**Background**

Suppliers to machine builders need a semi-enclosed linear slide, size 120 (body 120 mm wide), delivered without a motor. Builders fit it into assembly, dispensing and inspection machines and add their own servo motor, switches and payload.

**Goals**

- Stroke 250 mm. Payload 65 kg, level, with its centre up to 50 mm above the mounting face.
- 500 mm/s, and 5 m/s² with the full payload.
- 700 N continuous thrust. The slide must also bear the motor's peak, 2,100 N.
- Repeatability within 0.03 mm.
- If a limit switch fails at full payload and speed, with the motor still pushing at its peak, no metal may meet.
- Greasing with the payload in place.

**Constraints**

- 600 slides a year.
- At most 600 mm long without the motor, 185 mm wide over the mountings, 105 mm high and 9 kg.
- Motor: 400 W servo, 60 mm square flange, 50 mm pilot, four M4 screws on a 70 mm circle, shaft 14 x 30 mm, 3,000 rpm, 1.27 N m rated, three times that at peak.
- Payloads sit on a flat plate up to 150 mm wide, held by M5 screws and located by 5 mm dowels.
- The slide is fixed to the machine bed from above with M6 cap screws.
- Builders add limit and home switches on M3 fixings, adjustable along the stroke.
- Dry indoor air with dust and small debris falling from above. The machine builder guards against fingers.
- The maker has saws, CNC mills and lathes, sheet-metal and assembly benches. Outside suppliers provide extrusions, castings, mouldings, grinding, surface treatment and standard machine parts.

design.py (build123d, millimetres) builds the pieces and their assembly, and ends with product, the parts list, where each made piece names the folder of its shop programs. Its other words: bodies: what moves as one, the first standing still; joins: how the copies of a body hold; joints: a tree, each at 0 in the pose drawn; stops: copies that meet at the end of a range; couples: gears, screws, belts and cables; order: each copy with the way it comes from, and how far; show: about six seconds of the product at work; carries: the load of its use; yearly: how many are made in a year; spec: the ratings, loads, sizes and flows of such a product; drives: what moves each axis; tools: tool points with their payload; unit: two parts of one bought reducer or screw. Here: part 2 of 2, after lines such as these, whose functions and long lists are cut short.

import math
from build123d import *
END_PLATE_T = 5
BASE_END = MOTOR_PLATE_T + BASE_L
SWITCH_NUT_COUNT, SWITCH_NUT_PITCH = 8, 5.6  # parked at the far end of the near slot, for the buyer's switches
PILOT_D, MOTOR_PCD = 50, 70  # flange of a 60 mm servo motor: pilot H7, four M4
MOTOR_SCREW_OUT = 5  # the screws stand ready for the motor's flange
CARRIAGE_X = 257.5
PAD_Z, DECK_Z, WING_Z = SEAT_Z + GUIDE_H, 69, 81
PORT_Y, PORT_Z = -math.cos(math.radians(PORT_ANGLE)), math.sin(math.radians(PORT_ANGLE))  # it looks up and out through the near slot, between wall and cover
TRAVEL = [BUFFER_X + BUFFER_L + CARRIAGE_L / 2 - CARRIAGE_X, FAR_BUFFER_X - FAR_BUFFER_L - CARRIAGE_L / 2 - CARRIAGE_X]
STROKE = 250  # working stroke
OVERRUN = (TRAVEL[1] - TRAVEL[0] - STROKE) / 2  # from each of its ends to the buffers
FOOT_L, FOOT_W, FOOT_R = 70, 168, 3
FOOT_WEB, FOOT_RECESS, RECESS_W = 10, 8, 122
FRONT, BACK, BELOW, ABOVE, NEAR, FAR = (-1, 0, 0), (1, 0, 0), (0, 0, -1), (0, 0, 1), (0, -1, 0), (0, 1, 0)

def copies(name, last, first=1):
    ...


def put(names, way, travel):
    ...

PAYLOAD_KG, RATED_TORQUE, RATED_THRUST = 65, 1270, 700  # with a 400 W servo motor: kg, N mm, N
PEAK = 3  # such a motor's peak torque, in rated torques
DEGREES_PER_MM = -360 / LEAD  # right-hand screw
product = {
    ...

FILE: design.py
    "couples": [{"follows": "screw", "drive": "travel", "ratio": DEGREES_PER_MM, "between": ["Ball screw-1", "Ball nut-1"], "unit": True}],
    "stops": [{"joint": "travel", "at": TRAVEL[0], "between": ["Carriage-1", "Buffer-1"]}, {"joint": "travel", "at": TRAVEL[1], "between": ["Carriage-1", "Far buffer-1"]}],
    "tools": [{"on": "Carriage-1", "at": [CARRIAGE_X, 0, FOOT_WEB + WING_Z], "payload_kg": PAYLOAD_KG}],
    "carries": [{"on": ["Carriage-1"], "newtons": round(PAYLOAD_KG * 9.81)}],
    "order": [
        {"put": ["Base-1"]},
        put(copies("Dowel", 6, 5), FRONT, 15),
        put(copies("Slot nut", 4), FRONT, 100),
        put(copies("Slot nut", 8, 5), BACK, 100),
        put(copies("Foot", 2), BELOW, 20),
        put(copies("Foot screw", 8), BELOW, 25),
        put(copies("Rail", 2), ABOVE, 30),
        put(copies("Rail screw", 14, 8), ABOVE, 25),  # the far rail, held against its shoulder
        put(copies("Rail screw", 7), ABOVE, 25),  # the near rail, set parallel to it
        put(copies("Guide block", 2), FRONT, 250),
        put(copies("Guide block", 4, 3), BACK, 280),
        put(copies("Guide nipple", 2), FRONT, 10),
        put(copies("Guide nipple", 4, 3), BACK, 10),
        put(copies("Dowel", 4), ABOVE, 15),
        {"group": "drive", "steps": [
            {"put": ["Ball screw-1", "Ball nut-1", *copies("Nut wiper", 2)]},
            put("Nut nipple-1", (0, PORT_Y, PORT_Z), 10),
            put("Nut housing-1", BACK, 335),
            put(copies("Nut screw", 4), FRONT, 25),  # tightened here, while the screw's end is still bare
            put(copies("Dowel", 8, 7), ABOVE, 15),
            put("Spacer-1", FRONT, 60),
            put("Fixed block-1", FRONT, 60),
            put(["Thrust inner ring-1", "Thrust outer ring-1"], FRONT, 55),
            put(["Thrust inner ring-2", "Thrust outer ring-2"], FRONT, 45),
            put("Spacer-2", FRONT, 40),
            put("Locknut-1", FRONT, 30),
            put("Set screw-1", ABOVE, 10),
            put("Bearing cap-1", FRONT, 40),
            put(copies("Cap screw", 4), FRONT, 20),
            put("Key-1", BELOW, 10),
            put(["Screw hub-1", "Spider-1", "Motor hub-1"], FRONT, 20),
            put("Clamp screw-1", NEAR, 25),  # both clamp screws come in their hubs; the second is tightened on the buyer's motor shaft
            put("Clamp screw-2", (0, math.cos(math.radians(60)), math.sin(math.radians(60))), 25),
            put(["Floating inner ring-1", "Floating outer ring-1"], BACK, 15),
            put("Circlip-1", BACK, 10),
            put("Far support-1", BACK, 25),
            *[put([f"Buffer stud-{n}", f"Buffer-{n}"], BACK, 15) for n in (1, 2)],
            *[put([f"Far buffer stud-{n}", f"Far buffer-{n}"], FRONT, 15) for n in (1, 2)],
        ]},
        put("@drive", ABOVE, 60),
        put(copies("Support screw", 6), ABOVE, 30),
        put("Carriage-1", ABOVE, 25),
        put(copies("Guide screw", 8, 5) + copies("Guide screw", 16, 13), ABOVE, 30),  # the far blocks, with the datum shoulder held against them
        put(copies("Guide screw", 4) + copies("Guide screw", 12, 9), ABOVE, 30),
        put(copies("Housing screw", 4), ABOVE, 20),  # from above, with the carriage run to the motor end, where the screw centres the housing
        put("Motor plate-1", FRONT, 15),
        put(copies("Plate screw", 4), FRONT, 25),
        *[put(nut, BACK, 50) for nut in copies("Switch nut", SWITCH_NUT_COUNT)],
        put("End plate-1", BACK, 10),
        put(copies("End screw", 4), BACK, 15),
        put("Cover-1", ABOVE, 15),
        put(copies("Cover screw", 4), ABOVE, 20),
        put(copies("Motor screw", 4), FRONT, 20),  # left loose until a motor is fitted
    ],
    "show": [
        {"move": {"travel": TRAVEL[0] + OVERRUN}, "seconds": 1},
        {"move": {"travel": TRAVEL[0] + OVERRUN + STROKE}, "seconds": 2},
        {"move": {"travel": TRAVEL[0] + OVERRUN}, "seconds": 2},
        {"move": {"travel": 0}, "seconds": 1},
    ],
    "spec": {
        "grams": 8000,
        "size": [BASE_END + END_PLATE_T + MOTOR_SCREW_OUT + 4, FOOT_W, FOOT_WEB + WING_Z],
        "mates": [["Motor plate-1", f"PCD {MOTOR_PCD}"], ["Carriage-1", "M5"]],
        "work": [{"drive": "screw", "by": "motor", "out": "travel", "travel": STROKE, "newtons": RATED_THRUST, "rated": RATED_TORQUE}],
        "loads": [{"on": "Carriage-1", "newtons": PEAK * RATED_THRUST, "way": [1, 0, 0], "at": [CARRIAGE_X, 0, FOOT_WEB + WING_Z]},
                  {"joint": "screw", "newton_metres": PEAK * RATED_TORQUE / 1000}],
    },
}
